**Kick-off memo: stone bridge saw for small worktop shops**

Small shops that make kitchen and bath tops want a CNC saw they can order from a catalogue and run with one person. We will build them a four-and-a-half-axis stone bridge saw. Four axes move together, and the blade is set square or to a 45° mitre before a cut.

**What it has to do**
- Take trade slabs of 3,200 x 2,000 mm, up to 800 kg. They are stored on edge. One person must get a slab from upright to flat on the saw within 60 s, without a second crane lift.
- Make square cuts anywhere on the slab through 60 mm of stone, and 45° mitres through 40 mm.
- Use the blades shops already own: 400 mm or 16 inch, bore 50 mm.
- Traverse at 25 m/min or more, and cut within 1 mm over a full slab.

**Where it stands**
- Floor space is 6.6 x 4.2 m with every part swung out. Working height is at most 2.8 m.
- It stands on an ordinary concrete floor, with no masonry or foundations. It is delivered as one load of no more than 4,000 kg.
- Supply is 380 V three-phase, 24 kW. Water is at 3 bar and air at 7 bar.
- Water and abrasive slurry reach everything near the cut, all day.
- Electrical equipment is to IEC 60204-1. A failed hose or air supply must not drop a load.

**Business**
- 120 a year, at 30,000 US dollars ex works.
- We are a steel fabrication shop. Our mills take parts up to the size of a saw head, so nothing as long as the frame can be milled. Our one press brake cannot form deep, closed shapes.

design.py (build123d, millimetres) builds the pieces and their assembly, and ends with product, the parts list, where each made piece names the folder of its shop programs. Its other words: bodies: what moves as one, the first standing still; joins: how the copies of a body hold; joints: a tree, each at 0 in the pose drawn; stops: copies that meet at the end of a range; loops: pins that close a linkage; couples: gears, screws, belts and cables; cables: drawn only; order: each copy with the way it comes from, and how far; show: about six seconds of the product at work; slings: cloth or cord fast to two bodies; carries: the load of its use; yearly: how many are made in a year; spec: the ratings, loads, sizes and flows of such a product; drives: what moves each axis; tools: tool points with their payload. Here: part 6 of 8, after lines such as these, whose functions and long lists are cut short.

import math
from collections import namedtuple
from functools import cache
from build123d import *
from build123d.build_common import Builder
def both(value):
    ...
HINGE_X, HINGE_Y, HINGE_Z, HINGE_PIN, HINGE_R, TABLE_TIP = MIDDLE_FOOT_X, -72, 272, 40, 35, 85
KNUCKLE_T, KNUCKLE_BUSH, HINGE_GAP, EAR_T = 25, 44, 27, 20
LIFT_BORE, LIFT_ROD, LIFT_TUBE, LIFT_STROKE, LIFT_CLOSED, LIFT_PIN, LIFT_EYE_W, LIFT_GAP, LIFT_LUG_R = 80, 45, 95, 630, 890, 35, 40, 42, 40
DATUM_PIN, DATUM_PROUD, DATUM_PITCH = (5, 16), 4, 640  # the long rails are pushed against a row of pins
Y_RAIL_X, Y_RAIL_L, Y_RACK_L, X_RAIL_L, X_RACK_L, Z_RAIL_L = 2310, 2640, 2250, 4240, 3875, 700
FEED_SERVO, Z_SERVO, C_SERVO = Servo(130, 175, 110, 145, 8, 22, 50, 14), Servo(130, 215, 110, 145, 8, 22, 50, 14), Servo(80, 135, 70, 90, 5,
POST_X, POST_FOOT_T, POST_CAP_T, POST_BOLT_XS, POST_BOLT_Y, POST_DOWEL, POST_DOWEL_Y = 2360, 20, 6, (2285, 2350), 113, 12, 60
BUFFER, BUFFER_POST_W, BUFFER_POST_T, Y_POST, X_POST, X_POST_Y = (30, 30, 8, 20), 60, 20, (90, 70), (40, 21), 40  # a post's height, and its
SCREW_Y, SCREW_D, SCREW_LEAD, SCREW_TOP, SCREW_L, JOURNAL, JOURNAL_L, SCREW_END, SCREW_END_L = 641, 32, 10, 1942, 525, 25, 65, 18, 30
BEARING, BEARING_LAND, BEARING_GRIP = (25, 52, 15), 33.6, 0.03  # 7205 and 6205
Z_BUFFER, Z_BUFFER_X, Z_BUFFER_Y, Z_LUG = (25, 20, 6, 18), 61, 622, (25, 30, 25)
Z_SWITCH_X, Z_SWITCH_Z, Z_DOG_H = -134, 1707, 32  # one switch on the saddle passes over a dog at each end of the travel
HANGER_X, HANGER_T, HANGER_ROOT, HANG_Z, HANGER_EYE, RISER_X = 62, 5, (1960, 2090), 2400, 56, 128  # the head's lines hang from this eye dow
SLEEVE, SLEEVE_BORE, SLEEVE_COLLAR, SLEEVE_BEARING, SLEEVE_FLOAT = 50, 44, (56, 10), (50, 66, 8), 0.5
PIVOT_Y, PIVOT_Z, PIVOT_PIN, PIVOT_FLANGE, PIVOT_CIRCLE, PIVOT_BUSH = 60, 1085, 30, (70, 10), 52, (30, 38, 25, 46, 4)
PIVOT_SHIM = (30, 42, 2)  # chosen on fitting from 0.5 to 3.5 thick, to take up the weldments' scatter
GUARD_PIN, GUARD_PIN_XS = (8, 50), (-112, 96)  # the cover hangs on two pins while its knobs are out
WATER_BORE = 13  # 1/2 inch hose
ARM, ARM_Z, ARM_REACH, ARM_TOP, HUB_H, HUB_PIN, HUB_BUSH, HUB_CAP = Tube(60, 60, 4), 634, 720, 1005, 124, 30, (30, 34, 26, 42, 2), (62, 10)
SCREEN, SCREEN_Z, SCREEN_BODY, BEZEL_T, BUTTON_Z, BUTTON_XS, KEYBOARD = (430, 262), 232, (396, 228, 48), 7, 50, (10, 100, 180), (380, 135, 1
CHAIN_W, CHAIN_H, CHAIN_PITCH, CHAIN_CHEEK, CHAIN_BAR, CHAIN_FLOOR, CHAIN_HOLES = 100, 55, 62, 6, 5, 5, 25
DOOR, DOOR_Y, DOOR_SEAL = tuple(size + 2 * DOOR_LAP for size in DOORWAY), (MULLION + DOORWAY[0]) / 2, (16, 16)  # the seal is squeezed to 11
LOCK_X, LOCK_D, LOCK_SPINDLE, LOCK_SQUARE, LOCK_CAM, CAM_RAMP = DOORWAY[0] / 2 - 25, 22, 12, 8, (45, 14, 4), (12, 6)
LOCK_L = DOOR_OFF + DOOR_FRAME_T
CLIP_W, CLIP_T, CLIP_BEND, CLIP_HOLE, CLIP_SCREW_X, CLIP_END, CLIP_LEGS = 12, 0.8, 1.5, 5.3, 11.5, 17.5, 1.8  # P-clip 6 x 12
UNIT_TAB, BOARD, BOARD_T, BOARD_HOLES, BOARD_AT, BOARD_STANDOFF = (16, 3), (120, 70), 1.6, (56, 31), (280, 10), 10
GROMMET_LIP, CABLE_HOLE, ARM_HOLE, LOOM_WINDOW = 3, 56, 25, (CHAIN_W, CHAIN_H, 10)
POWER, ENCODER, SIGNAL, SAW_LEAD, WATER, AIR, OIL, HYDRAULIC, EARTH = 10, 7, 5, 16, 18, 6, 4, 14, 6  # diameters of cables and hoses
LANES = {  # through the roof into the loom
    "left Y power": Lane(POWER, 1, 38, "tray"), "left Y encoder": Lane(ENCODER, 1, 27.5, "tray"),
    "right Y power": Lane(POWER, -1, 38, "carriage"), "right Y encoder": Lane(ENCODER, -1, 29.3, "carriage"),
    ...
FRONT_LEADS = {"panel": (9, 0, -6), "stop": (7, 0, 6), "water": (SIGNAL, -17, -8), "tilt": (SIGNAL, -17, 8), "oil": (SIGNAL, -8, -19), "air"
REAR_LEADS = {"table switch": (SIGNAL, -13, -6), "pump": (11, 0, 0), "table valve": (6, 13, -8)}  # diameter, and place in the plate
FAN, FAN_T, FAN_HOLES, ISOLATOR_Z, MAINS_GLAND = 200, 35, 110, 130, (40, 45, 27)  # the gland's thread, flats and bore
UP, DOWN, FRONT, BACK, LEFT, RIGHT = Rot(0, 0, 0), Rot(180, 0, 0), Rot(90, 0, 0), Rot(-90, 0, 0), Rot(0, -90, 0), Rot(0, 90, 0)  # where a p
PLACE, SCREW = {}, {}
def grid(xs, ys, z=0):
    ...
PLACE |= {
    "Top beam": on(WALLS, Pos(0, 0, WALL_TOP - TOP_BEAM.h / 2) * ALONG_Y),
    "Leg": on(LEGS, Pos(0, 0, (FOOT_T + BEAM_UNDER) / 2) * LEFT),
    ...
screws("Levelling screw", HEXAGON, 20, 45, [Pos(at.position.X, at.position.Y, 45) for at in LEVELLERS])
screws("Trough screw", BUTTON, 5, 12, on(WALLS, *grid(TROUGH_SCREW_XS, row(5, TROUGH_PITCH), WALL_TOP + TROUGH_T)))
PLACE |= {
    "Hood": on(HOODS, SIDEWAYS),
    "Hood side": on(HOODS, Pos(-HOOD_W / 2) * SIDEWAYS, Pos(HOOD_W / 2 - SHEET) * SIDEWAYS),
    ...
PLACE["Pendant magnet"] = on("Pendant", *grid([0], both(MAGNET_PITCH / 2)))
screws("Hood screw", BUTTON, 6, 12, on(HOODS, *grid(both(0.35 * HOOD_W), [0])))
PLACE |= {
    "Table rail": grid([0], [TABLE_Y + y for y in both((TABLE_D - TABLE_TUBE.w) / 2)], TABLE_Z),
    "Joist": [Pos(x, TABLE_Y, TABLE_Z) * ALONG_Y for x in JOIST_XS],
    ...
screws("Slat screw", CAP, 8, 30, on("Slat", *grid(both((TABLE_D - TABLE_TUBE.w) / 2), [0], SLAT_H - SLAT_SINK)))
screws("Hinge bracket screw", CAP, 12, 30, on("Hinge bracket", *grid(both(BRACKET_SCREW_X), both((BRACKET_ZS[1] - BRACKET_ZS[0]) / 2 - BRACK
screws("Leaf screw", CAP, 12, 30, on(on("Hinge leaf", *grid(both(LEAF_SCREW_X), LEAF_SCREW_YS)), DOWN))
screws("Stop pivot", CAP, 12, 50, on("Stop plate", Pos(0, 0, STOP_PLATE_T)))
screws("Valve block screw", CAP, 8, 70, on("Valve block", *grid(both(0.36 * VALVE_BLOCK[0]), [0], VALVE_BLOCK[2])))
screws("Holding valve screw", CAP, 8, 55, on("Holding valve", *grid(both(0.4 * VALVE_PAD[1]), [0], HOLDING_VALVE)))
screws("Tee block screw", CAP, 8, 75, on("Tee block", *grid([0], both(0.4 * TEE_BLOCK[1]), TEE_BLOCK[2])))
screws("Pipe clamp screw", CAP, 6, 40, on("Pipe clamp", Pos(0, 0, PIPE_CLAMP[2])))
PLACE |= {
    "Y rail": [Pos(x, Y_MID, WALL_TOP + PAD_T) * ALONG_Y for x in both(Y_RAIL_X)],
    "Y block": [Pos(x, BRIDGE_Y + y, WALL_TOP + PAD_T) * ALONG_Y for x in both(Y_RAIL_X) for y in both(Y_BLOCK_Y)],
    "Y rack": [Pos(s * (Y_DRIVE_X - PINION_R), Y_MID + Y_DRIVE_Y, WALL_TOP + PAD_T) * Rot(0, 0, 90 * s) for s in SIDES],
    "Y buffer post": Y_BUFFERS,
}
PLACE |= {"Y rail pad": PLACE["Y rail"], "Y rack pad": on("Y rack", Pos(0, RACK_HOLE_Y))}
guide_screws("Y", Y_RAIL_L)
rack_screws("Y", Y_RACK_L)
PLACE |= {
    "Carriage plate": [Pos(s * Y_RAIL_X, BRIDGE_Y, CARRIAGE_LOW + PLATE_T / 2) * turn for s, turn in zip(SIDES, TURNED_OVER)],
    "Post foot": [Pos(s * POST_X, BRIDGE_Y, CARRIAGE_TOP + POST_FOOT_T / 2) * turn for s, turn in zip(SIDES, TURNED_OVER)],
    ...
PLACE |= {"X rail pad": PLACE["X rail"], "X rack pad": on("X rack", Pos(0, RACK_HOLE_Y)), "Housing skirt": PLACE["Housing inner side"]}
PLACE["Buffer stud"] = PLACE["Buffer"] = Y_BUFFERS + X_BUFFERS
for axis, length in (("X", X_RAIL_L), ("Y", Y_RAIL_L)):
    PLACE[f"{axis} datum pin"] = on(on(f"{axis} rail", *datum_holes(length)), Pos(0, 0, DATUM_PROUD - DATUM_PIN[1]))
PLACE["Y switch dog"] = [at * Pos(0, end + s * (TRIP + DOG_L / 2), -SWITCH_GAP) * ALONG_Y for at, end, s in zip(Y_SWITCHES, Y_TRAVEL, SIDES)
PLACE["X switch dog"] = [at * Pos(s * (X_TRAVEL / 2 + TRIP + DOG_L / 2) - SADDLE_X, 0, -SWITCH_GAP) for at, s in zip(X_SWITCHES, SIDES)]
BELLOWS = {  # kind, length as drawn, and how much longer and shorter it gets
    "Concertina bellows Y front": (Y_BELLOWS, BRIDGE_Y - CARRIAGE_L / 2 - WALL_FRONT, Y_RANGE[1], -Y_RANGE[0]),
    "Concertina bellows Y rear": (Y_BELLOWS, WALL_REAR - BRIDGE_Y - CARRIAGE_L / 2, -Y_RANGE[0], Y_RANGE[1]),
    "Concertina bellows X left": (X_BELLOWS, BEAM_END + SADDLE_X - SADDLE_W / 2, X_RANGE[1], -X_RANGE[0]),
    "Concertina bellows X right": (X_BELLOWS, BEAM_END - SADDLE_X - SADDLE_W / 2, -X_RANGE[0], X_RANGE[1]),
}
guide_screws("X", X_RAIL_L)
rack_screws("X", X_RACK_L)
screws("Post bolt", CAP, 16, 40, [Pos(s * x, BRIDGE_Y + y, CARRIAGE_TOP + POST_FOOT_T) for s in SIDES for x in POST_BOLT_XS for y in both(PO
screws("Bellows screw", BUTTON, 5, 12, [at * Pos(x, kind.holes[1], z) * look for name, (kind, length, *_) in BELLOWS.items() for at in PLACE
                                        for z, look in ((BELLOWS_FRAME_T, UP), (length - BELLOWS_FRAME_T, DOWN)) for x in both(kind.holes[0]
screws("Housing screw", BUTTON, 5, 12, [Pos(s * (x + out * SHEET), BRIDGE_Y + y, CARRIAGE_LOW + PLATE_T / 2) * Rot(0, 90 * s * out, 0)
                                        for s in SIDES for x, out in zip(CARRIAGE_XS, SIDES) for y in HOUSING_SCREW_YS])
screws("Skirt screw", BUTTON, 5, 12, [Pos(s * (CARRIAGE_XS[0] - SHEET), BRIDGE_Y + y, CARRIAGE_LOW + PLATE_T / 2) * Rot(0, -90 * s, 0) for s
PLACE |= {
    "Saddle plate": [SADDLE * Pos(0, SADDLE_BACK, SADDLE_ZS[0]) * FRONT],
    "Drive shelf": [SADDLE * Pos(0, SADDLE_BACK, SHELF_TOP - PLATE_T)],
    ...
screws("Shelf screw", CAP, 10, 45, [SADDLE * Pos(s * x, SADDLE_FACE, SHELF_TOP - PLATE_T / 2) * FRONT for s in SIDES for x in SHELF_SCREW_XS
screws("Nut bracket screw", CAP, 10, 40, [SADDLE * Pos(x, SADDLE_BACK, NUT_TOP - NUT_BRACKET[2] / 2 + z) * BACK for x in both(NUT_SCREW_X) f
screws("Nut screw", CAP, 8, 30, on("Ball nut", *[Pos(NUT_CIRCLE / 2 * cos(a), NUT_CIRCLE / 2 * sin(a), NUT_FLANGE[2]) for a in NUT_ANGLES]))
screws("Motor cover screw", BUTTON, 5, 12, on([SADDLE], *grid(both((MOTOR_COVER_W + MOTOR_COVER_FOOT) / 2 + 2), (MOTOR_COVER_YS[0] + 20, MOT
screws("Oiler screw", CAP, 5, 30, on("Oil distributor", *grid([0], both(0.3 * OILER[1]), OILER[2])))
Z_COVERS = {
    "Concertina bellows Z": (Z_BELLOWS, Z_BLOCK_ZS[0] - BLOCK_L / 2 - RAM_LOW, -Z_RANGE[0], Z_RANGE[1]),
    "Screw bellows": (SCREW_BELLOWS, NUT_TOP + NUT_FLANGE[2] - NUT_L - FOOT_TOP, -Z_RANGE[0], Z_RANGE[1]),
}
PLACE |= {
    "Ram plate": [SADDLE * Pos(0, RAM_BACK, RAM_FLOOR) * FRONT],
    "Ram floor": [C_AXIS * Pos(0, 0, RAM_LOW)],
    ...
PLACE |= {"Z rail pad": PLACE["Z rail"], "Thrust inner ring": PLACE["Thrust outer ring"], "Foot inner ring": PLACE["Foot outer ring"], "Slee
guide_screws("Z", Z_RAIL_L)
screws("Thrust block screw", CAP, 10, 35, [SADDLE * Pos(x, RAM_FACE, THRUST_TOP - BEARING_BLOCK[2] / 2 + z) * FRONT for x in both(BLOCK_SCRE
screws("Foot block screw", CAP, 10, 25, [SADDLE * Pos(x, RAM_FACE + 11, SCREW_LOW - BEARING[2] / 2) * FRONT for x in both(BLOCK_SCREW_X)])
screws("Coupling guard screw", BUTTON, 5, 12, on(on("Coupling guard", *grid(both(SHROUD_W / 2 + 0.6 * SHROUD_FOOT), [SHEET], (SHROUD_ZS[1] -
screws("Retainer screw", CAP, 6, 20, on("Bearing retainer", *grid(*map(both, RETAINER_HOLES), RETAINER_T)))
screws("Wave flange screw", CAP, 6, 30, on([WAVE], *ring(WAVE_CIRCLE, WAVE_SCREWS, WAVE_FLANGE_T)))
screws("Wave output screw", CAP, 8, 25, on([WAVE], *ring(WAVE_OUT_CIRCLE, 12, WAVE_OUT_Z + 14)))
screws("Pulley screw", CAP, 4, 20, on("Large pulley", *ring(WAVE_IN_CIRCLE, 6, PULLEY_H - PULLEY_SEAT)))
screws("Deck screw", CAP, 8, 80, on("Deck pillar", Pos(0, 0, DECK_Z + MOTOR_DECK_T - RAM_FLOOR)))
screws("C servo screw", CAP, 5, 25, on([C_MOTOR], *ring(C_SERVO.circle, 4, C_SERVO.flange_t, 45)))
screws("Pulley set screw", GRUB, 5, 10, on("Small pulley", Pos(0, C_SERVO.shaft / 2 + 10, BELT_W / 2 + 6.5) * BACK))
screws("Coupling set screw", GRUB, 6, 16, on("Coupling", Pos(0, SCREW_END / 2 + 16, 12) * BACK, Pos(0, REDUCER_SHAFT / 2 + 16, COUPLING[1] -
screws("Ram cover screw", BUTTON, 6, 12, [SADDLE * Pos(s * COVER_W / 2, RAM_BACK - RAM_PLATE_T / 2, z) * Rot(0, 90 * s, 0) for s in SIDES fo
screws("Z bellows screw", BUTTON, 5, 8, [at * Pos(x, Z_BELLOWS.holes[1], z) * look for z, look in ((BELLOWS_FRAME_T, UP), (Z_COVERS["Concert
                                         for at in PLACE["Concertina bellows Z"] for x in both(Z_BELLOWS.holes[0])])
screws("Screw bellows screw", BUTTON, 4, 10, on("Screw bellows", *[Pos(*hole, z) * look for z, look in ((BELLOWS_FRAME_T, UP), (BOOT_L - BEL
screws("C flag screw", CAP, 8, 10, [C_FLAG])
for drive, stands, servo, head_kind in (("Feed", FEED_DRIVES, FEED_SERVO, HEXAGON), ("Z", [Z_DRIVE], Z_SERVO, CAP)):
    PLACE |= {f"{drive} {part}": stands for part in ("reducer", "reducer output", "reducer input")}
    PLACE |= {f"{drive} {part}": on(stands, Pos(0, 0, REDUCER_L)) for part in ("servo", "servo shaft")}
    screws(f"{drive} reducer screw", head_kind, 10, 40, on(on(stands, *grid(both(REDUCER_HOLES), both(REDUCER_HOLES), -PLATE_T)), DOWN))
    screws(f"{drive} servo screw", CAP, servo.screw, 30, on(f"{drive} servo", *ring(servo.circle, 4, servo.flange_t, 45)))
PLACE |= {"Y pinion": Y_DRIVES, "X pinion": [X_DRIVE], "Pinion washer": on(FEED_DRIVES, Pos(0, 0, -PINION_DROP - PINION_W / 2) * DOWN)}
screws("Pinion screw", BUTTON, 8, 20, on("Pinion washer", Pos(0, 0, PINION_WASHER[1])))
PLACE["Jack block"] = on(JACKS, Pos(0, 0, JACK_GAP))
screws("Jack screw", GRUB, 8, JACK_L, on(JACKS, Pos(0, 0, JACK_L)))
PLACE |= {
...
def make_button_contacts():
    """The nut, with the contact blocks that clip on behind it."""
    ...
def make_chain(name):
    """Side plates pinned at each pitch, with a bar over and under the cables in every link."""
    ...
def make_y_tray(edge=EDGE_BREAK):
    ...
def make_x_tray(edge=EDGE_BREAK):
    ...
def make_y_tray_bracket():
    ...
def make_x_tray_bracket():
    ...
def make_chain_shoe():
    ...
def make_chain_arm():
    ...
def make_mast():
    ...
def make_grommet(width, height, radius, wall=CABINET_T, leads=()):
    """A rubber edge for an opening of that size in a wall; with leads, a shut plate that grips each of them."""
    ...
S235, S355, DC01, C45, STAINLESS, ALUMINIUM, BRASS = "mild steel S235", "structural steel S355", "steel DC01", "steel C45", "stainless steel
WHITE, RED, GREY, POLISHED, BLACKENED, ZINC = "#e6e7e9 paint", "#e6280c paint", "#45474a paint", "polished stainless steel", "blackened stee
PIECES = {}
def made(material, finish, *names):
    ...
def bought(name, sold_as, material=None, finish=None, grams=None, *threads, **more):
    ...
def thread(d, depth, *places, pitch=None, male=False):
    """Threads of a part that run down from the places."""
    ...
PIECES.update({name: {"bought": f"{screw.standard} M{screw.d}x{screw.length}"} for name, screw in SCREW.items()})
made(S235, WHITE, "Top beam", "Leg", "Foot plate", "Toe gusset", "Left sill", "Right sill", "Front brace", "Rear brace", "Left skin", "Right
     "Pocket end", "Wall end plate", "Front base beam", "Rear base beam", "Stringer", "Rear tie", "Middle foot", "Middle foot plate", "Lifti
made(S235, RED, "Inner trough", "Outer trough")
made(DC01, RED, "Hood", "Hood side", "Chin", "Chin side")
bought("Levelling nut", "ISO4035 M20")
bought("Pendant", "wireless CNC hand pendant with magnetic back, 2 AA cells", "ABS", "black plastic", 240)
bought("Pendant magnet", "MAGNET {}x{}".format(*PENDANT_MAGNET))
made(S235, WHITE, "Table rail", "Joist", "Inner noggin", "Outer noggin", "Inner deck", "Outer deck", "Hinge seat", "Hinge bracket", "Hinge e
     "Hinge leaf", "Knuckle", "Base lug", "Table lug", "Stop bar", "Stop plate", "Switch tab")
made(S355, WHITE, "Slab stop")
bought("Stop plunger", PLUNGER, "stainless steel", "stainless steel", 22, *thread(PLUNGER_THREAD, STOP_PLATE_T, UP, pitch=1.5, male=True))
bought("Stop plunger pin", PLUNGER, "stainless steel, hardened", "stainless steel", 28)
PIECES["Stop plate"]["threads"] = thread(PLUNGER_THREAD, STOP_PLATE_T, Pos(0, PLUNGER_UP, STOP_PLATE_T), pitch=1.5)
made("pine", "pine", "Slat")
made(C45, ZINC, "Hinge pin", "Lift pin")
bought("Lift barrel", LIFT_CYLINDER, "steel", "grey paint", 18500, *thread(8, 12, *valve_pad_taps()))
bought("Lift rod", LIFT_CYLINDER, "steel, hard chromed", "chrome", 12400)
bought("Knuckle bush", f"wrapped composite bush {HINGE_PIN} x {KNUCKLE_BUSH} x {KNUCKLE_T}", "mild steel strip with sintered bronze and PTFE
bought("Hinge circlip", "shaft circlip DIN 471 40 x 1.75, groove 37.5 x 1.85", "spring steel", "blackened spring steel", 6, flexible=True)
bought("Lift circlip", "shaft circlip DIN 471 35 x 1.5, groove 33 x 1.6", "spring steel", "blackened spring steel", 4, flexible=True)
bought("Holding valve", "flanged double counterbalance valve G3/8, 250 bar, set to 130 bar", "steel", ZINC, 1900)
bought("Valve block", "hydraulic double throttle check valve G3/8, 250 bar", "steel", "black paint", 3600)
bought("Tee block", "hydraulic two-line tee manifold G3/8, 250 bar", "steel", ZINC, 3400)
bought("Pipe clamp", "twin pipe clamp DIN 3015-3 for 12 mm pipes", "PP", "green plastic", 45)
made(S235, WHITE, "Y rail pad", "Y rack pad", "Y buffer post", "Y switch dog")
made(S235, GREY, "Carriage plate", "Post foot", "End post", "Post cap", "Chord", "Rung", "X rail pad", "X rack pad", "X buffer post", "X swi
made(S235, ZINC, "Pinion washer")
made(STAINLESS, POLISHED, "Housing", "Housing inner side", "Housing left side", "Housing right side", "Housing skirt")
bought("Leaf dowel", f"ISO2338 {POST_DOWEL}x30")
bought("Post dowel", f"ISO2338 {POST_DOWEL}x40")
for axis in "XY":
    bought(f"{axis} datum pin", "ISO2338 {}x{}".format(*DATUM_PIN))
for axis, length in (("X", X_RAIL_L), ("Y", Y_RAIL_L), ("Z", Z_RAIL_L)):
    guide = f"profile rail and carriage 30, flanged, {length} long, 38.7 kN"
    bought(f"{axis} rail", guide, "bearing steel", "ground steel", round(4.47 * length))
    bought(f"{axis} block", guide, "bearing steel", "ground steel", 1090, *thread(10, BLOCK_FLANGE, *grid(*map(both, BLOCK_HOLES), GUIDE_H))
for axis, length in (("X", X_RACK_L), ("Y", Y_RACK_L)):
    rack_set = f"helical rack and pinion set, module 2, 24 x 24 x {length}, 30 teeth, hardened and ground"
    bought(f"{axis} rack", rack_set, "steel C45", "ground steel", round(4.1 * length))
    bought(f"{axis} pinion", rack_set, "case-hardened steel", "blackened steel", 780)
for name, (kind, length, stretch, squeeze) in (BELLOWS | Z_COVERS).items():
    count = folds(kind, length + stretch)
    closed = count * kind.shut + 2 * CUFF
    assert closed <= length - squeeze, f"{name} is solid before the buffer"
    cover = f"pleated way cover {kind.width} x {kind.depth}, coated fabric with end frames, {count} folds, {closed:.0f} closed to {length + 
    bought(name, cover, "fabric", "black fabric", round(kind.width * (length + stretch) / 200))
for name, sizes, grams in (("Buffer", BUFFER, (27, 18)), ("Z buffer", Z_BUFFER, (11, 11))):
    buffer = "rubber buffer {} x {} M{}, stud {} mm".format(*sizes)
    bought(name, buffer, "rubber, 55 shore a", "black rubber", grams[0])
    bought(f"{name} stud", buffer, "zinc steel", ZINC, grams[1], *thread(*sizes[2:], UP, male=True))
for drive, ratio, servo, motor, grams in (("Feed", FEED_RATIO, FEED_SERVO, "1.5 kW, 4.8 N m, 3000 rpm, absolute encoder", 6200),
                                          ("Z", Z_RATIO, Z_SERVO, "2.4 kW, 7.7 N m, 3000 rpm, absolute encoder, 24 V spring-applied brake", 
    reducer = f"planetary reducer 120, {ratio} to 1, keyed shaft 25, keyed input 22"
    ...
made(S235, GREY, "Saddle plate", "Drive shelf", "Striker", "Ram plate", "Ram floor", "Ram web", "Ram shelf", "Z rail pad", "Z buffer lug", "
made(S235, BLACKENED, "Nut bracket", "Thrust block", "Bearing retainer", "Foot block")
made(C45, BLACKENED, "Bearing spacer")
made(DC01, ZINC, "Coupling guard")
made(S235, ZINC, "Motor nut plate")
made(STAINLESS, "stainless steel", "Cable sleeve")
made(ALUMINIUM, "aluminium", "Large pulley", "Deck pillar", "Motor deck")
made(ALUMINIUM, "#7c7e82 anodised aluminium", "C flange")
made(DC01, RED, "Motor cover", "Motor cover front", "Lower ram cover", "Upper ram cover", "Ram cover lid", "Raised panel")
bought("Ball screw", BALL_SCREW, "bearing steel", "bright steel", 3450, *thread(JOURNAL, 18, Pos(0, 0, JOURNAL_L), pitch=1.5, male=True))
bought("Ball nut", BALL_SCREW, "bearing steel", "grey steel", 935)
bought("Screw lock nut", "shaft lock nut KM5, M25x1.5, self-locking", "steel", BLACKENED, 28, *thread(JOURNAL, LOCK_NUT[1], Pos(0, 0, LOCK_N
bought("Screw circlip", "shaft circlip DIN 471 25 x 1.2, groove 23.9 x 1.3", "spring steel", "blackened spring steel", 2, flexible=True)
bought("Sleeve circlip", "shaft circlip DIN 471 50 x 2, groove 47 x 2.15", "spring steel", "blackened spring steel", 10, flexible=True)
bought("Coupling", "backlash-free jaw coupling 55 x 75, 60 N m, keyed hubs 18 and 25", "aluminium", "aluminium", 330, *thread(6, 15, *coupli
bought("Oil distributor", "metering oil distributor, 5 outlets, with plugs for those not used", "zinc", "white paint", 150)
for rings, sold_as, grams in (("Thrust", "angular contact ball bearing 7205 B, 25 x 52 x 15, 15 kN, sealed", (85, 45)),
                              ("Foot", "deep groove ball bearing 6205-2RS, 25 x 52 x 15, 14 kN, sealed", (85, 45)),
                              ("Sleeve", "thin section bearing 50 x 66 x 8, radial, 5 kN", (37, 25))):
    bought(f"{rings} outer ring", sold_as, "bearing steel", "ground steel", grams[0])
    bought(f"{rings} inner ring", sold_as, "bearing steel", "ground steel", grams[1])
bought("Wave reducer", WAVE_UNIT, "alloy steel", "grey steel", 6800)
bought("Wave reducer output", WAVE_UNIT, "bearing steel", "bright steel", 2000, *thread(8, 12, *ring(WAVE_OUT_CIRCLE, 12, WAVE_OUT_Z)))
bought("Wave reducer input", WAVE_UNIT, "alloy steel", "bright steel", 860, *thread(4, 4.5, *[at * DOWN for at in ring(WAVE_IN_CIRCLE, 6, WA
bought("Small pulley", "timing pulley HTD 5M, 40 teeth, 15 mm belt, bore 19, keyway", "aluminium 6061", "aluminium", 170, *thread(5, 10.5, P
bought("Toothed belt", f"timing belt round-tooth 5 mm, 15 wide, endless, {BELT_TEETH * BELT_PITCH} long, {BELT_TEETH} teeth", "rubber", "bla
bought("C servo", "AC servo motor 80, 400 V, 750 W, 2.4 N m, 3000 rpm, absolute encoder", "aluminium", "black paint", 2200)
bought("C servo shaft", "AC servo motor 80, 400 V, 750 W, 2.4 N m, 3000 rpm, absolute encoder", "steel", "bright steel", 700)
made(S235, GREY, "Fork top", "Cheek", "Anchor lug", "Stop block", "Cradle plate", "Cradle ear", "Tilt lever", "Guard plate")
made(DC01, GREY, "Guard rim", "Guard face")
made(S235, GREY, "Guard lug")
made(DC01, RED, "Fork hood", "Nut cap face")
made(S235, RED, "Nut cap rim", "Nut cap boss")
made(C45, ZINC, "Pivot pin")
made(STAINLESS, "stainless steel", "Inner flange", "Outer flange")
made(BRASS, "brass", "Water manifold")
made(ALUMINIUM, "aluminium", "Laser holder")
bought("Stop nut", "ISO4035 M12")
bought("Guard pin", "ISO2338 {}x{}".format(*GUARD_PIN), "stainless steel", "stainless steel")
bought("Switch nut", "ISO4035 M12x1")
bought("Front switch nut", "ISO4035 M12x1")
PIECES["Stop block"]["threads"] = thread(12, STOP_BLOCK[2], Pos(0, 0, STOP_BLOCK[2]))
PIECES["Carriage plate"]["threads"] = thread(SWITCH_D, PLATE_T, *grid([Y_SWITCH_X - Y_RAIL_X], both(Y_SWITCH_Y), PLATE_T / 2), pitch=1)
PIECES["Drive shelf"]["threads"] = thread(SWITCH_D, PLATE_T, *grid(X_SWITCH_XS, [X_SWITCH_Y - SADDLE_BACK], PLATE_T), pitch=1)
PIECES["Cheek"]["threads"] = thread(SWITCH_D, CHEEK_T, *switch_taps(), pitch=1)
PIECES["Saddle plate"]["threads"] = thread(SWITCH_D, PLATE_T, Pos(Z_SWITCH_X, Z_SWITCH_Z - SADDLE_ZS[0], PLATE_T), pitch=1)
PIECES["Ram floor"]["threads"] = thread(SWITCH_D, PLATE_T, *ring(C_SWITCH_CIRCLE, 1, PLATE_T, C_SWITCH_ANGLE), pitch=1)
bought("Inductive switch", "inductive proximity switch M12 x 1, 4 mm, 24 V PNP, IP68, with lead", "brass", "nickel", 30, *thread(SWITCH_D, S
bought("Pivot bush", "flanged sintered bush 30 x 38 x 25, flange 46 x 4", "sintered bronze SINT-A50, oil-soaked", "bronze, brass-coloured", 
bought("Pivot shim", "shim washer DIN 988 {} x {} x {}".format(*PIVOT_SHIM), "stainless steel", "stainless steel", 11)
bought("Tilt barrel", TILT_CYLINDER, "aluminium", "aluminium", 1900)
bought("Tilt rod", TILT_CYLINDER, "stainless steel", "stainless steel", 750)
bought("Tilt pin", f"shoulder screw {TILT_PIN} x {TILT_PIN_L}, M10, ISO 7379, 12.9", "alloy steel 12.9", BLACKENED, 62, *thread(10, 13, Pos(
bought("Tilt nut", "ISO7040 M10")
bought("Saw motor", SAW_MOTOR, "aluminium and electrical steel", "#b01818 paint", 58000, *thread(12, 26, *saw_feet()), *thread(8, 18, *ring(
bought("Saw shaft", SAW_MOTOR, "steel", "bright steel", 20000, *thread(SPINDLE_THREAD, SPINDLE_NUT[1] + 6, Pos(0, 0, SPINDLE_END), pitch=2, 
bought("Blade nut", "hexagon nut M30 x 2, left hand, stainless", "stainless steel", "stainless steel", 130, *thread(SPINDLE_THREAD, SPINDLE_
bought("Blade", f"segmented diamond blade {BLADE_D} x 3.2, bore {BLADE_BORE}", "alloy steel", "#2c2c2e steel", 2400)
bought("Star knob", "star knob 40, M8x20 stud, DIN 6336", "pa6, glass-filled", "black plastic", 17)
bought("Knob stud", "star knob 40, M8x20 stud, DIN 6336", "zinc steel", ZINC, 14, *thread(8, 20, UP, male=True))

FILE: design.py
bought("Hose elbow", f"swivel elbow M16x1.5 with barb for {WATER_BORE} mm hose", "brass", "brass", 95, *thread(16, 10.5, Pos(0, 0, -1.5), pitch=1.5, male=True))
bought("Line laser", "line laser module 16 x 70, 635 nm, class 2M, 24 V, IP67", "aluminium", "aluminium", 35)

made(S235, WHITE, "Arm pad", "Arm bracket", "Bracket ear", "Hub tube", "Hub plate", "Arm tube", "Elbow back", "Elbow side", "Arm upright", "Swivel sleeve", "Swivel lug",
     "Console base")
made(S235, BLACKENED, "Hub pin", "Hub cap", "Swivel spigot")
made(DC01, WHITE, "Console shell", "Console side")
bought("Hub bush", "flanged plain bush 30 x 34 x 26, flange 42, plastic", "filled pa6 with solid lubricant", "dark grey plastic", 9)
bought("Hub washer", "conical spring washer DIN 6796 8, 8.4 x 18 x 2, 2.6 high when free", "spring steel", "blackened spring steel", 3)
PANEL_PC = "19 inch touch panel PC, 24 V 45 W, front IP65"
bought("Panel PC", PANEL_PC, "aluminium", "#202022 paint", 4200, *thread(4, 5.5, *[at * DOWN for at in grid(both(SCREEN[0] / 2 - 7), both(SCREEN[1] / 2 - 30))]))
PIECES["Swivel knob"], PIECES["Swivel knob stud"] = dict(PIECES["Star knob"]), dict(PIECES["Knob stud"])
bought("Panel gasket", PANEL_PC, "foam", "black plastic", 3)
bought("Panel glass", PANEL_PC, "glass", "#a89c9e plastic", 460)
bought("Keyboard", "sealed industrial USB keyboard", "aluminium", "black plastic", 800, *thread(4, 8, *[at * DOWN for at in grid(both(0.4 * KEYBOARD[0]), [0])]))
for name, sold_as, colour in zip(BUTTONS, ("green start button for a 22 mm hole, 1 NO, IP65", "mushroom stop button for a 22 mm hole, latching, 2 NC, IP65",
                                           "two-way selector for a 22 mm hole, 1 NO, IP65"), ("#2e6b45", "red", "black")):
    bought(name, sold_as, "pa6", f"{colour} plastic", 20, *thread(22, 15, Pos(0, 0, -1), pitch=1.5, male=True))
    bought(f"{name} contacts", sold_as, "pa6", "grey plastic", 28, *thread(22, 15, DOWN, pitch=1.5))

made(DC01, WHITE, "Y tray", "Cabinet", "Cabinet front end", "Cabinet rear end", "Cabinet door")
made(S235, WHITE, "Y tray bracket", "Backplane", "Door frame", "Service plate")
made(DC01, GREY, "X tray")
made(S235, GREY, "X tray bracket", "Chain shoe", "Chain plate")
made(S235, RED, "Chain arm", "Mast", "Mast foot")
made("FR4", "green", "Output board")
for name, steps in CHAINS.items():
    length = sum(map(length_of, steps))
    bought(name, f"cable drag chain {CHAIN_W} x {CHAIN_H}, radius {steps[1].radius}, {length:.0f} long, with end links", "PA6", "#1b1b1b plastic", round(1.9 * length))
for name, d in (("Chain nut", 6), ("Earth nut", 6), ("Clip nut", 5), ("Vent nut", 4), ("Isolator nut", 4)):
    bought(name, f"ISO4032 M{d}")
for name in ("Slat", "Trough", "Valve block", "Holding valve", "Tee block", "Pipe clamp", "Housing", "Skirt", "Fork hood", "Guard", "Nut cap", "Manifold",
             "Laser holder", "Laser set", "Door hinge"):  # they stand in the spray
    PIECES[f"{name} screw"] |= {"material": "stainless steel A2-70", "finish": "stainless steel"}
for name, unit in UNITS.items():
    bought(name, unit.sold_as, "steel and plastic", "#5b5f63 paint", unit.grams)
for name, leads in (("Grommet", FRONT_LEADS), ("Rear grommet", REAR_LEADS)):
    bought(name, f"cable entry plate for a {CABLE_HOLE} mm hole in 3 mm sheet, seals and grips {len(leads)} cables, IP65", "rubber EPDM", "black rubber", 24)
bought("Hanger grommet", f"open grommet for a {HANGER_EYE} mm hole in 5 mm sheet", "rubber", "black rubber", 10)
bought("Door seal", "self-adhesive EPDM sponge seal {} x {}, joined to a ring".format(*DOOR_SEAL), "foam", "black rubber", 80)
DOOR_HINGE_SET, DOOR_LOCK = "lift-off hinge 12 x 80, screw-on pin and weld-on socket", "quarter-turn cabinet lock M22 x 1.5 with detent, square key 8, cam 45, IP65"
bought("Door hinge pin", DOOR_HINGE_SET, S235, ZINC, 56)
bought("Door hinge socket", DOOR_HINGE_SET, S235, WHITE, 28)
bought("Door lock", DOOR_LOCK, "zinc", "chrome", 38, *thread(LOCK_D, LOCK_L - 1, DOWN, pitch=1.5, male=True))
bought("Door lock spindle", DOOR_LOCK, "zinc", "chrome", 15, *thread(6, 10, Pos(0, 0, LOCK_L + LOCK_CAM[2] - 0.2)))
bought("Door lock nut", "lock nut M22 x 1.5, 27 across flats", "steel", ZINC, 8, *thread(LOCK_D, 4, DOWN, pitch=1.5))
bought("Door lock cam", "cam 45 with ramps for a quarter-turn lock, square hole 8", "steel", ZINC, 60)
bought("Loom grommet", f"split cable entry plate for a {CHAIN_W} x {CHAIN_H} opening in 3 mm sheet, seals and grips {len(LANES)} cables, IP65", "rubber EPDM", "black rubber", 45)
bought("Earth lug", "crimp lug M6 for 16 mm2 earth wire", "copper", "tin-plated", 5)
P_CLIP = f"P-clip {EARTH} mm, band {CLIP_W} wide, rubber-lined steel, M5"
bought("Cable clip", P_CLIP, "zinc steel", ZINC, 4.4)
bought("Cable clip liner", P_CLIP, "rubber", "black rubber", 0.7, flexible=True)
bought("Filter fan", "filter fan 200 x 200, 24 V 24 W, 230 m3/h, IP54", "ABS", "grey plastic", 1100)
bought("Outlet filter", "outlet filter 200 x 200, IP54", "ABS", "grey plastic", 350)
bought("Isolator", "lockable main switch 63 A, 3 poles, for front mounting", "pa6", "red plastic", 320)
bought("Mains gland", "mains gland with nut, M40 x 1.5, for 27 mm cable", "brass", "nickel-plated", 215, *thread(MAINS_GLAND[0], 9, UP, pitch=1.5, male=True))
bought("Gland nut", "mains gland with nut, M40 x 1.5, for 27 mm cable", "brass", "nickel-plated", 19, *thread(MAINS_GLAND[0], 5, DOWN, pitch=1.5))
bought("Board standoff", f"hexagon standoff M3 x {BOARD_STANDOFF}, male and female", "brass", "nickel", 2, *thread(3, 6, UP, male=True), *thread(3, 6, Pos(0, 0, BOARD_STANDOFF)))
bought("Power pack", "hydraulic power pack 2.2 kW, 380 V, 10 l/min, 100 bar, 12 l tank, 4/3 valve with 24 V coils", "steel", "#3a4a66 paint", 46000)

if __name__ == "__main__":
    assembly = Compound(children=[
        *[at * make_bellows(*BELLOWS["Concertina bellows Y front"][:3]) for at in PLACE["Concertina bellows Y front"]],  # Concertina bellows Y front
        *[at * make_bellows(*BELLOWS["Concertina bellows Y rear"][:3]) for at in PLACE["Concertina bellows Y rear"]],  # Concertina bellows Y rear
        PLACE["Concertina bellows X left"][0] * make_bellows(*BELLOWS["Concertina bellows X left"][:3]),  # Concertina bellows X left-1
        PLACE["Concertina bellows X right"][0] * make_bellows(*BELLOWS["Concertina bellows X right"][:3]),  # Concertina bellows X right-1
        *[at * make_bellows(*Z_COVERS["Concertina bellows Z"][:3]) for at in PLACE["Concertina bellows Z"]],  # Concertina bellows Z
        PLACE["Screw bellows"][0] * make_screw_bellows(),  # Screw bellows-1
        PLACE["Cable drag chain Y"][0] * make_chain("Cable drag chain Y"),  # Cable drag chain Y-1
        PLACE["Cable drag chain X"][0] * make_chain("Cable drag chain X"),  # Cable drag chain X-1
        PLACE["Cable drag chain Z"][0] * make_chain("Cable drag chain Z"),  # Cable drag chain Z-1
        *[at * make_top_beam() for at in PLACE["Top beam"]],  # Top beam
        *[at * make_leg() for at in PLACE["Leg"]],  # Leg
        *[at * make_foot_plate() for at in PLACE["Foot plate"]],  # Foot plate
        *[at * make_toe_gusset() for at in PLACE["Toe gusset"]],  # Toe gusset
        *[at * make_nut(20, 10) for at in PLACE["Levelling nut"]],  # Levelling nut
        PLACE["Left sill"][0] * make_left_sill(),  # Left sill-1
        PLACE["Right sill"][0] * make_right_sill(),  # Right sill-1
        *[at * make_front_brace() for at in PLACE["Front brace"]],  # Front brace
        *[at * make_rear_brace() for at in PLACE["Rear brace"]],  # Rear brace
        PLACE["Left skin"][0] * make_left_skin(),  # Left skin-1
        PLACE["Right skin"][0] * make_right_skin(),  # Right skin-1
        PLACE["Wall pocket"][0] * make_wall_pocket(),  # Wall pocket-1
        PLACE["Pocket end"][0] * make_pocket_end(),  # Pocket end-1
        *[at * make_wall_end_plate() for at in PLACE["Wall end plate"]],  # Wall end plate
        PLACE["Front base beam"][0] * make_front_base_beam(),  # Front base beam-1
        PLACE["Rear base beam"][0] * make_rear_base_beam(),  # Rear base beam-1
        *[at * make_stringer() for at in PLACE["Stringer"]],  # Stringer
        PLACE["Rear tie"][0] * make_rear_tie(),  # Rear tie-1
        *[at * make_middle_foot() for at in PLACE["Middle foot"]],  # Middle foot
        *[at * make_middle_foot_plate() for at in PLACE["Middle foot plate"]],  # Middle foot plate
        *[at * make_lifting_lug() for at in PLACE["Lifting lug"]],  # Lifting lug
        *[at * make_rest_pad() for at in PLACE["Rest pad"]],  # Rest pad
        *[at * make_inner_trough() for at in PLACE["Inner trough"]],  # Inner trough
        *[at * make_outer_trough() for at in PLACE["Outer trough"]],  # Outer trough
        *[at * make_screw(*SCREW["Levelling screw"]) for at in PLACE["Levelling screw"]],  # Levelling screw
        *[at * make_screw(*SCREW["Trough screw"]) for at in PLACE["Trough screw"]],  # Trough screw
        *[at * make_hood() for at in PLACE["Hood"]],  # Hood
        *[at * make_hood_side() for at in PLACE["Hood side"]],  # Hood side
        *[at * make_chin() for at in PLACE["Chin"]],  # Chin
        *[at * make_chin_side() for at in PLACE["Chin side"]],  # Chin side
        PLACE["Pendant"][0] * make_pendant(),  # Pendant-1
        *[at * make_pendant_magnet() for at in PLACE["Pendant magnet"]],  # Pendant magnet
        *[at * make_screw(*SCREW["Hood screw"]) for at in PLACE["Hood screw"]],  # Hood screw
        *[at * make_table_rail() for at in PLACE["Table rail"]],  # Table rail
        *[at * make_joist() for at in PLACE["Joist"]],  # Joist
        *[at * make_inner_noggin() for at in PLACE["Inner noggin"]],  # Inner noggin
        *[at * make_outer_noggin() for at in PLACE["Outer noggin"]],  # Outer noggin
        *[at * make_inner_deck() for at in PLACE["Inner deck"]],  # Inner deck
        *[at * make_outer_deck() for at in PLACE["Outer deck"]],  # Outer deck
        *[at * make_slat() for at in PLACE["Slat"]],  # Slat
        *[at * make_hinge_seat() for at in PLACE["Hinge seat"]],  # Hinge seat
        *[at * make_hinge_bracket() for at in PLACE["Hinge bracket"]],  # Hinge bracket
        *[at * make_hinge_ear() for at in PLACE["Hinge ear"]],  # Hinge ear
        *[at * make_hinge_pad() for at in PLACE["Hinge pad"]],  # Hinge pad
        *[at * make_hinge_rib() for at in PLACE["Hinge rib"]],  # Hinge rib
        *[at * make_hinge_leaf() for at in PLACE["Hinge leaf"]],  # Hinge leaf
        *[at * make_dowel(POST_DOWEL, 30) for at in PLACE["Leaf dowel"]],  # Leaf dowel
        *[at * make_knuckle() for at in PLACE["Knuckle"]],  # Knuckle
        *[at * make_sleeve(HINGE_PIN, KNUCKLE_BUSH, KNUCKLE_T) for at in PLACE["Knuckle bush"]],  # Knuckle bush
        *[at * make_hinge_pin() for at in PLACE["Hinge pin"]],  # Hinge pin
        *[at * make_circlip(HINGE_PIN) for at in PLACE["Hinge circlip"]],  # Hinge circlip
        *[at * make_base_lug() for at in PLACE["Base lug"]],  # Base lug
        *[at * make_table_lug() for at in PLACE["Table lug"]],  # Table lug
        *[at * make_lift_barrel() for at in PLACE["Lift barrel"]],  # Lift barrel
        *[at * make_lift_rod() for at in PLACE["Lift rod"]],  # Lift rod
        *[at * make_lift_pin() for at in PLACE["Lift pin"]],  # Lift pin
        *[at * make_circlip(LIFT_PIN) for at in PLACE["Lift circlip"]],  # Lift circlip
        *[at * make_stop_bar() for at in PLACE["Stop bar"]],  # Stop bar
        *[at * make_stop_plate() for at in PLACE["Stop plate"]],  # Stop plate
        *[at * make_slab_stop() for at in PLACE["Slab stop"]],  # Slab stop
        *[at * make_stop_plunger() for at in PLACE["Stop plunger"]],  # Stop plunger
        *[at * make_stop_plunger_pin() for at in PLACE["Stop plunger pin"]],  # Stop plunger pin
        PLACE["Valve block"][0] * make_valve_block(),  # Valve block-1
        *[at * make_holding_valve() for at in PLACE["Holding valve"]],  # Holding valve
        PLACE["Tee block"][0] * make_tee_block(),  # Tee block-1
        *[at * make_pipe_clamp() for at in PLACE["Pipe clamp"]],  # Pipe clamp
        *[at * make_screw(*SCREW["Holding valve screw"]) for at in PLACE["Holding valve screw"]],  # Holding valve screw
        *[at * make_screw(*SCREW["Tee block screw"]) for at in PLACE["Tee block screw"]],  # Tee block screw
        *[at * make_screw(*SCREW["Pipe clamp screw"]) for at in PLACE["Pipe clamp screw"]],  # Pipe clamp screw
        PLACE["Switch tab"][0] * make_switch_tab(),  # Switch tab-1
        *[at * make_screw(*SCREW["Slat screw"]) for at in PLACE["Slat screw"]],  # Slat screw
        *[at * make_screw(*SCREW["Hinge bracket screw"]) for at in PLACE["Hinge bracket screw"]],  # Hinge bracket screw
        *[at * make_screw(*SCREW["Leaf screw"]) for at in PLACE["Leaf screw"]],  # Leaf screw
        *[at * make_screw(*SCREW["Stop pivot"]) for at in PLACE["Stop pivot"]],  # Stop pivot
        *[at * make_screw(*SCREW["Valve block screw"]) for at in PLACE["Valve block screw"]],  # Valve block screw
        *[at * make_rail(Y_RAIL_L) for at in PLACE["Y rail"]],  # Y rail
        *[at * make_rail_block() for at in PLACE["Y block"]],  # Y block
        *[at * make_rack(Y_RACK_L) for at in PLACE["Y rack"]],  # Y rack
        *[at * make_y_buffer_post() for at in PLACE["Y buffer post"]],  # Y buffer post
        *[at * make_y_rail_pad() for at in PLACE["Y rail pad"]],  # Y rail pad
        *[at * make_y_rack_pad() for at in PLACE["Y rack pad"]],  # Y rack pad
        *[at * make_screw(*SCREW["Y rail screw"]) for at in PLACE["Y rail screw"]],  # Y rail screw
        *[at * make_screw(*SCREW["Y block screw"]) for at in PLACE["Y block screw"]],  # Y block screw
        *[at * make_screw(*SCREW["Y rack screw"]) for at in PLACE["Y rack screw"]],  # Y rack screw
        *[at * make_carriage_plate() for at in PLACE["Carriage plate"]],  # Carriage plate
        *[at * make_post_foot() for at in PLACE["Post foot"]],  # Post foot
        *[at * make_dowel(POST_DOWEL, 40) for at in PLACE["Post dowel"]],  # Post dowel
        *[at * make_end_post() for at in PLACE["End post"]],  # End post
        *[at * make_post_cap() for at in PLACE["Post cap"]],  # Post cap
        *[at * make_chord() for at in PLACE["Chord"]],  # Chord
        *[at * make_rung() for at in PLACE["Rung"]],  # Rung
        *[at * make_rail(X_RAIL_L) for at in PLACE["X rail"]],  # X rail
        *[at * make_rail_block() for at in PLACE["X block"]],  # X block
        PLACE["X rack"][0] * make_rack(X_RACK_L),  # X rack-1
        *[at * make_x_buffer_post() for at in PLACE["X buffer post"]],  # X buffer post
        *[at * make_bellows_bracket() for at in PLACE["Bellows bracket"]],  # Bellows bracket
        *[at * make_housing() for at in PLACE["Housing"]],  # Housing
        *[at * make_housing_inner_side() for at in PLACE["Housing inner side"]],  # Housing inner side
        PLACE["Housing left side"][0] * make_housing_left_side(),  # Housing left side-1
        PLACE["Housing right side"][0] * make_housing_right_side(),  # Housing right side-1
        *[at * make_x_rail_pad() for at in PLACE["X rail pad"]],  # X rail pad
        *[at * make_dowel(*DATUM_PIN) for at in PLACE["X datum pin"]],  # X datum pin
        *[at * make_dowel(*DATUM_PIN) for at in PLACE["Y datum pin"]],  # Y datum pin
        PLACE["X rack pad"][0] * make_x_rack_pad(),  # X rack pad-1
        *[at * make_housing_skirt() for at in PLACE["Housing skirt"]],  # Housing skirt
        *[at * make_buffer_stud(*BUFFER) for at in PLACE["Buffer stud"]],  # Buffer stud
        *[at * make_buffer(*BUFFER) for at in PLACE["Buffer"]],  # Buffer
        *[at * make_switch_dog() for at in PLACE["Y switch dog"]],  # Y switch dog
        *[at * make_switch_dog() for at in PLACE["X switch dog"]],  # X switch dog
        *[at * make_screw(*SCREW["X rail screw"]) for at in PLACE["X rail screw"]],  # X rail screw
        *[at * make_screw(*SCREW["X block screw"]) for at in PLACE["X block screw"]],  # X block screw
        *[at * make_screw(*SCREW["X rack screw"]) for at in PLACE["X rack screw"]],  # X rack screw
        *[at * make_screw(*SCREW["Post bolt"]) for at in PLACE["Post bolt"]],  # Post bolt
        *[at * make_screw(*SCREW["Bellows screw"]) for at in PLACE["Bellows screw"]],  # Bellows screw
        *[at * make_screw(*SCREW["Housing screw"]) for at in PLACE["Housing screw"]],  # Housing screw
        *[at * make_screw(*SCREW["Skirt screw"]) for at in PLACE["Skirt screw"]],  # Skirt screw
        PLACE["Saddle plate"][0] * make_saddle_plate(),  # Saddle plate-1
        PLACE["Drive shelf"][0] * make_drive_shelf(),  # Drive shelf-1
        *[at * make_striker() for at in PLACE["Striker"]],  # Striker
        *[at * make_motor_cover() for at in PLACE["Motor cover"]],  # Motor cover
        PLACE["Motor cover front"][0] * make_motor_cover_front(),  # Motor cover front-1
        PLACE["Nut bracket"][0] * make_nut_bracket(),  # Nut bracket-1
        PLACE["Ball nut"][0] * make_ball_nut(),  # Ball nut-1
        *[at * make_rail_block() for at in PLACE["Z block"]],  # Z block
        *[at * make_oil_distributor() for at in PLACE["Oil distributor"]],  # Oil distributor
        *[at * make_screw(*SCREW["Shelf screw"]) for at in PLACE["Shelf screw"]],  # Shelf screw
        *[at * make_screw(*SCREW["Nut bracket screw"]) for at in PLACE["Nut bracket screw"]],  # Nut bracket screw
        *[at * make_screw(*SCREW["Nut screw"]) for at in PLACE["Nut screw"]],  # Nut screw
        *[at * make_screw(*SCREW["Motor cover screw"]) for at in PLACE["Motor cover screw"]],  # Motor cover screw
        *[at * make_screw(*SCREW["Oiler screw"]) for at in PLACE["Oiler screw"]],  # Oiler screw
        PLACE["Ram plate"][0] * make_ram_plate(),  # Ram plate-1
        PLACE["Ram floor"][0] * make_ram_floor(),  # Ram floor-1
        *[at * make_ram_web() for at in PLACE["Ram web"]],  # Ram web
        PLACE["Ram shelf"][0] * make_ram_shelf(),  # Ram shelf-1
        *[at * make_rail(Z_RAIL_L) for at in PLACE["Z rail"]],  # Z rail
        *[at * make_z_buffer_lug() for at in PLACE["Z buffer lug"]],  # Z buffer lug
        *[at * make_buffer_stud(*Z_BUFFER) for at in PLACE["Z buffer stud"]],  # Z buffer stud
        *[at * make_buffer(*Z_BUFFER) for at in PLACE["Z buffer"]],  # Z buffer
        *[at * make_switch_dog(Z_DOG_H) for at in PLACE["Z switch dog"]],  # Z switch dog
        PLACE["Ram pan"][0] * make_ram_pan(),  # Ram pan-1
        PLACE["Cable hanger"][0] * make_cable_hanger(),  # Cable hanger-1
        PLACE["Hanger grommet"][0] * make_grommet(HANGER_EYE, HANGER_EYE, HANGER_EYE / 2, HANGER_T),  # Hanger grommet-1
        *[at * make_screw(*SCREW["Z bellows screw"]) for at in PLACE["Z bellows screw"]],  # Z bellows screw
        *[at * make_screw(*SCREW["Screw bellows screw"]) for at in PLACE["Screw bellows screw"]],  # Screw bellows screw
        PLACE["C flag screw"][0] * make_screw(*SCREW["C flag screw"]),  # C flag screw-1
        PLACE["Ball screw"][0] * make_ball_screw(),  # Ball screw-1
        PLACE["Thrust block"][0] * make_thrust_block(),  # Thrust block-1
        *[at * make_sleeve(BEARING_LAND + 0.2, *BEARING[1:]) for at in PLACE["Thrust outer ring"]],  # Thrust outer ring
        PLACE["Bearing retainer"][0] * make_bearing_retainer(),  # Bearing retainer-1
        PLACE["Bearing spacer"][0] * make_bearing_spacer(),  # Bearing spacer-1
        PLACE["Screw lock nut"][0] * make_screw_lock_nut(),  # Screw lock nut-1
        PLACE["Foot block"][0] * make_foot_block(),  # Foot block-1
        PLACE["Foot outer ring"][0] * make_sleeve(BEARING_LAND + 0.2, *BEARING[1:]),  # Foot outer ring-1
        PLACE["Screw circlip"][0] * make_circlip(JOURNAL),  # Screw circlip-1
        PLACE["Coupling"][0] * make_coupling(),  # Coupling-1
        PLACE["Coupling guard"][0] * make_coupling_guard(),  # Coupling guard-1
        PLACE["Wave reducer"][0] * make_wave_reducer(),  # Wave reducer-1
        PLACE["Wave reducer output"][0] * make_wave_reducer_output(),  # Wave reducer output-1
        PLACE["Wave reducer input"][0] * make_wave_reducer_input(),  # Wave reducer input-1
        PLACE["Large pulley"][0] * make_large_pulley(),  # Large pulley-1
        PLACE["Small pulley"][0] * make_small_pulley(),  # Small pulley-1
        PLACE["Toothed belt"][0] * make_toothed_belt(),  # Toothed belt-1
        *[at * make_deck_pillar() for at in PLACE["Deck pillar"]],  # Deck pillar
        PLACE["Motor deck"][0] * make_motor_deck(),  # Motor deck-1
        PLACE["Motor nut plate"][0] * make_motor_nut_plate(),  # Motor nut plate-1
        PLACE["C servo"][0] * make_servo_case(C_SERVO),  # C servo-1
        PLACE["C servo shaft"][0] * make_servo_shaft(C_SERVO),  # C servo shaft-1
        PLACE["Sleeve outer ring"][0] * make_sleeve(SLEEVE + 6.2, *SLEEVE_BEARING[1:]),  # Sleeve outer ring-1
        *[at * make_circlip(SLEEVE) for at in PLACE["Sleeve circlip"]],  # Sleeve circlip
        PLACE["Cable sleeve"][0] * make_cable_sleeve(),  # Cable sleeve-1
        PLACE["C flange"][0] * make_c_flange(),  # C flange-1
        PLACE["Lower ram cover"][0] * make_lower_ram_cover(),  # Lower ram cover-1
        PLACE["Upper ram cover"][0] * make_upper_ram_cover(),  # Upper ram cover-1
        PLACE["Ram cover lid"][0] * make_ram_cover_lid(),  # Ram cover lid-1
        PLACE["Raised panel"][0] * make_raised_panel(),  # Raised panel-1
        *[at * make_z_rail_pad() for at in PLACE["Z rail pad"]],  # Z rail pad
        *[at * make_sleeve(JOURNAL, BEARING_LAND, BEARING[2]) for at in PLACE["Thrust inner ring"]],  # Thrust inner ring
        PLACE["Foot inner ring"][0] * make_sleeve(JOURNAL, BEARING_LAND, BEARING[2]),  # Foot inner ring-1
        PLACE["Sleeve inner ring"][0] * make_sleeve(SLEEVE, SLEEVE + 6, SLEEVE_BEARING[2]),  # Sleeve inner ring-1
        *[at * make_screw(*SCREW["Z rail screw"]) for at in PLACE["Z rail screw"]],  # Z rail screw
        *[at * make_screw(*SCREW["Z block screw"]) for at in PLACE["Z block screw"]],  # Z block screw
        *[at * make_screw(*SCREW["Thrust block screw"]) for at in PLACE["Thrust block screw"]],  # Thrust block screw
        *[at * make_screw(*SCREW["Foot block screw"]) for at in PLACE["Foot block screw"]],  # Foot block screw
        *[at * make_screw(*SCREW["Coupling guard screw"]) for at in PLACE["Coupling guard screw"]],  # Coupling guard screw
        *[at * make_screw(*SCREW["Retainer screw"]) for at in PLACE["Retainer screw"]],  # Retainer screw
        *[at * make_screw(*SCREW["Wave flange screw"]) for at in PLACE["Wave flange screw"]],  # Wave flange screw
        *[at * make_screw(*SCREW["Wave output screw"]) for at in PLACE["Wave output screw"]],  # Wave output screw
        *[at * make_screw(*SCREW["Pulley screw"]) for at in PLACE["Pulley screw"]],  # Pulley screw
        *[at * make_screw(*SCREW["Deck screw"]) for at in PLACE["Deck screw"]],  # Deck screw
        *[at * make_screw(*SCREW["C servo screw"]) for at in PLACE["C servo screw"]],  # C servo screw
        PLACE["Pulley set screw"][0] * make_screw(*SCREW["Pulley set screw"]),  # Pulley set screw-1

        *[at * make_screw(*SCREW["Coupling set screw"]) for at in PLACE["Coupling set screw"]],  # Coupling set screw
        *[at * make_screw(*SCREW["Ram cover screw"]) for at in PLACE["Ram cover screw"]],  # Ram cover screw
        *[at * make_reducer_housing() for at in PLACE["Feed reducer"]],  # Feed reducer
        *[at * make_reducer_output() for at in PLACE["Feed reducer output"]],  # Feed reducer output
        *[at * make_reducer_input() for at in PLACE["Feed reducer input"]],  # Feed reducer input
        *[at * make_servo_case(FEED_SERVO) for at in PLACE["Feed servo"]],  # Feed servo
        *[at * make_servo_shaft(FEED_SERVO) for at in PLACE["Feed servo shaft"]],  # Feed servo shaft
        *[at * make_screw(*SCREW["Feed reducer screw"]) for at in PLACE["Feed reducer screw"]],  # Feed reducer screw
        *[at * make_screw(*SCREW["Feed servo screw"]) for at in PLACE["Feed servo screw"]],  # Feed servo screw
        PLACE["Z reducer"][0] * make_reducer_housing(),  # Z reducer-1
        PLACE["Z reducer output"][0] * make_reducer_output(),  # Z reducer output-1
        PLACE["Z reducer input"][0] * make_reducer_input(),  # Z reducer input-1
        PLACE["Z servo"][0] * make_servo_case(Z_SERVO),  # Z servo-1
        PLACE["Z servo shaft"][0] * make_servo_shaft(Z_SERVO),  # Z servo shaft-1
        *[at * make_screw(*SCREW["Z reducer screw"]) for at in PLACE["Z reducer screw"]],  # Z reducer screw
        *[at * make_screw(*SCREW["Z servo screw"]) for at in PLACE["Z servo screw"]],  # Z servo screw
        *[at * make_pinion() for at in PLACE["Y pinion"]],  # Y pinion
        PLACE["X pinion"][0] * make_pinion(),  # X pinion-1
        *[at * make_pinion_washer() for at in PLACE["Pinion washer"]],  # Pinion washer
        *[at * make_jack_block() for at in PLACE["Jack block"]],  # Jack block
        *[at * make_screw(*SCREW["Jack screw"]) for at in PLACE["Jack screw"]],  # Jack screw
        *[at * make_screw(*SCREW["Pinion screw"]) for at in PLACE["Pinion screw"]],  # Pinion screw
        PLACE["Fork top"][0] * make_fork_top(),  # Fork top-1
        *[at * make_cheek() for at in PLACE["Cheek"]],  # Cheek
        *[at * make_anchor_lug() for at in PLACE["Anchor lug"]],  # Anchor lug
        *[at * make_stop_block() for at in PLACE["Stop block"]],  # Stop block
        *[at * make_nut(12, 6) for at in PLACE["Stop nut"]],  # Stop nut
        PLACE["Fork hood"][0] * make_fork_hood(),  # Fork hood-1
        *[at * make_pivot_pin() for at in PLACE["Pivot pin"]],  # Pivot pin
        *[at * make_flanged_bush(*PIVOT_BUSH) for at in PLACE["Pivot bush"]],  # Pivot bush
        *[at * make_sleeve(PIVOT_SHIM[0] + 0.1, *PIVOT_SHIM[1:]) for at in PLACE["Pivot shim"]],  # Pivot shim
        PLACE["Cradle plate"][0] * make_cradle_plate(),  # Cradle plate-1
        *[at * make_cradle_ear() for at in PLACE["Cradle ear"]],  # Cradle ear
        *[at * make_tilt_lever() for at in PLACE["Tilt lever"]],  # Tilt lever
        PLACE["Tilt barrel"][0] * make_tilt_barrel(),  # Tilt barrel-1
        PLACE["Tilt rod"][0] * make_tilt_rod(),  # Tilt rod-1
        *[at * make_shoulder_screw() for at in PLACE["Tilt pin"]],  # Tilt pin
        *[at * make_lock_nut(10, 8.4, 11.4) for at in PLACE["Tilt nut"]],  # Tilt nut
        PLACE["Saw motor"][0] * make_saw_motor(),  # Saw motor-1
        PLACE["Saw shaft"][0] * make_saw_shaft(),  # Saw shaft-1
        PLACE["Inner flange"][0] * make_inner_flange(),  # Inner flange-1
        PLACE["Blade"][0] * make_blade(),  # Blade-1
        PLACE["Outer flange"][0] * make_outer_flange(),  # Outer flange-1
        PLACE["Blade nut"][0] * make_blade_nut(),  # Blade nut-1
        PLACE["Guard plate"][0] * make_guard_plate(),  # Guard plate-1
        PLACE["Guard rim"][0] * make_guard_rim(),  # Guard rim-1
        PLACE["Guard face"][0] * make_guard_face(),  # Guard face-1
        *[at * make_guard_lug() for at in PLACE["Guard lug"]],  # Guard lug
        *[at * make_star_knob() for at in PLACE["Star knob"]],  # Star knob
        PLACE["Nut cap rim"][0] * make_nut_cap_rim(),  # Nut cap rim-1
        PLACE["Nut cap face"][0] * make_nut_cap_face(),  # Nut cap face-1
        PLACE["Nut cap boss"][0] * make_nut_cap_boss(),  # Nut cap boss-1
        *[at * make_dowel(*GUARD_PIN) for at in PLACE["Guard pin"]],  # Guard pin
        PLACE["Water manifold"][0] * make_water_manifold(),  # Water manifold-1
        PLACE["Hose elbow"][0] * make_hose_elbow(),  # Hose elbow-1
        PLACE["Laser holder"][0] * make_laser_holder(),  # Laser holder-1
        PLACE["Line laser"][0] * make_line_laser(),  # Line laser-1
        *[at * make_inductive_switch() for at in PLACE["Inductive switch"]],  # Inductive switch
        *[at * make_nut(12, 6) for at in PLACE["Switch nut"]],  # Switch nut
        PLACE["Front switch nut"][0] * make_nut(12, 6),  # Front switch nut-1
        *[at * make_knob_stud() for at in PLACE["Knob stud"]],  # Knob stud
        *[at * make_screw(*SCREW["Fork screw"]) for at in PLACE["Fork screw"]],  # Fork screw
        *[at * make_screw(*SCREW["Pivot screw"]) for at in PLACE["Pivot screw"]],  # Pivot screw
        *[at * make_screw(*SCREW["Stop screw"]) for at in PLACE["Stop screw"]],  # Stop screw
        *[at * make_screw(*SCREW["Fork hood screw"]) for at in PLACE["Fork hood screw"]],  # Fork hood screw
        *[at * make_screw(*SCREW["Saw motor screw"]) for at in PLACE["Saw motor screw"]],  # Saw motor screw
        *[at * make_screw(*SCREW["Guard screw"]) for at in PLACE["Guard screw"]],  # Guard screw
        *[at * make_screw(*SCREW["Nut cap screw"]) for at in PLACE["Nut cap screw"]],  # Nut cap screw
        *[at * make_screw(*SCREW["Manifold screw"]) for at in PLACE["Manifold screw"]],  # Manifold screw
        *[at * make_screw(*SCREW["Laser holder screw"]) for at in PLACE["Laser holder screw"]],  # Laser holder screw
        PLACE["Laser set screw"][0] * make_screw(*SCREW["Laser set screw"]),  # Laser set screw-1
        PLACE["Arm pad"][0] * make_arm_pad(),  # Arm pad-1
        PLACE["Arm bracket"][0] * make_arm_bracket(),  # Arm bracket-1
        *[at * make_bracket_ear() for at in PLACE["Bracket ear"]],  # Bracket ear
        PLACE["Hub tube"][0] * make_hub_tube(),  # Hub tube-1
        *[at * make_hub_plate() for at in PLACE["Hub plate"]],  # Hub plate
        *[at * make_flanged_bush(*HUB_BUSH) for at in PLACE["Hub bush"]],  # Hub bush
        PLACE["Hub pin"][0] * make_hub_pin(),  # Hub pin-1
        PLACE["Hub cap"][0] * make_hub_cap(),  # Hub cap-1
        PLACE["Hub washer"][0] * make_hub_washer(),  # Hub washer-1
        PLACE["Arm tube"][0] * make_arm_tube(),  # Arm tube-1
        PLACE["Elbow back"][0] * make_elbow_back(),  # Elbow back-1
        *[at * make_elbow_side() for at in PLACE["Elbow side"]],  # Elbow side
        PLACE["Arm upright"][0] * make_arm_upright(),  # Arm upright-1
        PLACE["Swivel sleeve"][0] * make_swivel_sleeve(),  # Swivel sleeve-1
        PLACE["Swivel spigot"][0] * make_swivel_spigot(),  # Swivel spigot-1
        PLACE["Console base"][0] * make_console_base(),  # Console base-1
        PLACE["Console shell"][0] * make_console_shell(),  # Console shell-1
        *[at * make_console_side() for at in PLACE["Console side"]],  # Console side
        PLACE["Panel PC"][0] * make_panel_pc(),  # Panel PC-1
        PLACE["Panel gasket"][0] * make_panel_gasket(),  # Panel gasket-1
        PLACE["Panel glass"][0] * make_panel_glass(),  # Panel glass-1
        PLACE["Keyboard"][0] * make_keyboard(),  # Keyboard-1
        PLACE["Start button"][0] * make_start_button(),  # Start button-1
        PLACE["Emergency stop"][0] * make_emergency_stop(),  # Emergency stop-1
        PLACE["Mode selector"][0] * make_mode_selector(),  # Mode selector-1
        PLACE["Start button contacts"][0] * make_button_contacts(),  # Start button contacts-1
        PLACE["Emergency stop contacts"][0] * make_button_contacts(),  # Emergency stop contacts-1
        PLACE["Mode selector contacts"][0] * make_button_contacts(),  # Mode selector contacts-1
        *[at * make_screw(*SCREW["Arm bracket screw"]) for at in PLACE["Arm bracket screw"]],  # Arm bracket screw
        PLACE["Hub screw"][0] * make_screw(*SCREW["Hub screw"]),  # Hub screw-1
        PLACE["Swivel stop screw"][0] * make_screw(*SCREW["Swivel stop screw"]),  # Swivel stop screw-1
        PLACE["Swivel knob"][0] * make_star_knob(),  # Swivel knob-1
        PLACE["Swivel knob stud"][0] * make_knob_stud(),  # Swivel knob stud-1
        PLACE["Swivel lug"][0] * make_swivel_lug(),  # Swivel lug-1
        *[at * make_screw(*SCREW["Spigot screw"]) for at in PLACE["Spigot screw"]],  # Spigot screw
        *[at * make_screw(*SCREW["Console screw"]) for at in PLACE["Console screw"]],  # Console screw
        *[at * make_screw(*SCREW["Panel screw"]) for at in PLACE["Panel screw"]],  # Panel screw
        *[at * make_screw(*SCREW["Keyboard screw"]) for at in PLACE["Keyboard screw"]],  # Keyboard screw
        PLACE["Y tray"][0] * make_y_tray(),  # Y tray-1
        *[at * make_y_tray_bracket() for at in PLACE["Y tray bracket"]],  # Y tray bracket
        *[at * make_x_tray() for at in PLACE["X tray"]],  # X tray
        *[at * make_x_tray_bracket() for at in PLACE["X tray bracket"]],  # X tray bracket
        PLACE["Chain shoe"][0] * make_chain_shoe(),  # Chain shoe-1
        PLACE["Chain arm"][0] * make_chain_arm(),  # Chain arm-1
        PLACE["Mast"][0] * make_mast(),  # Mast-1
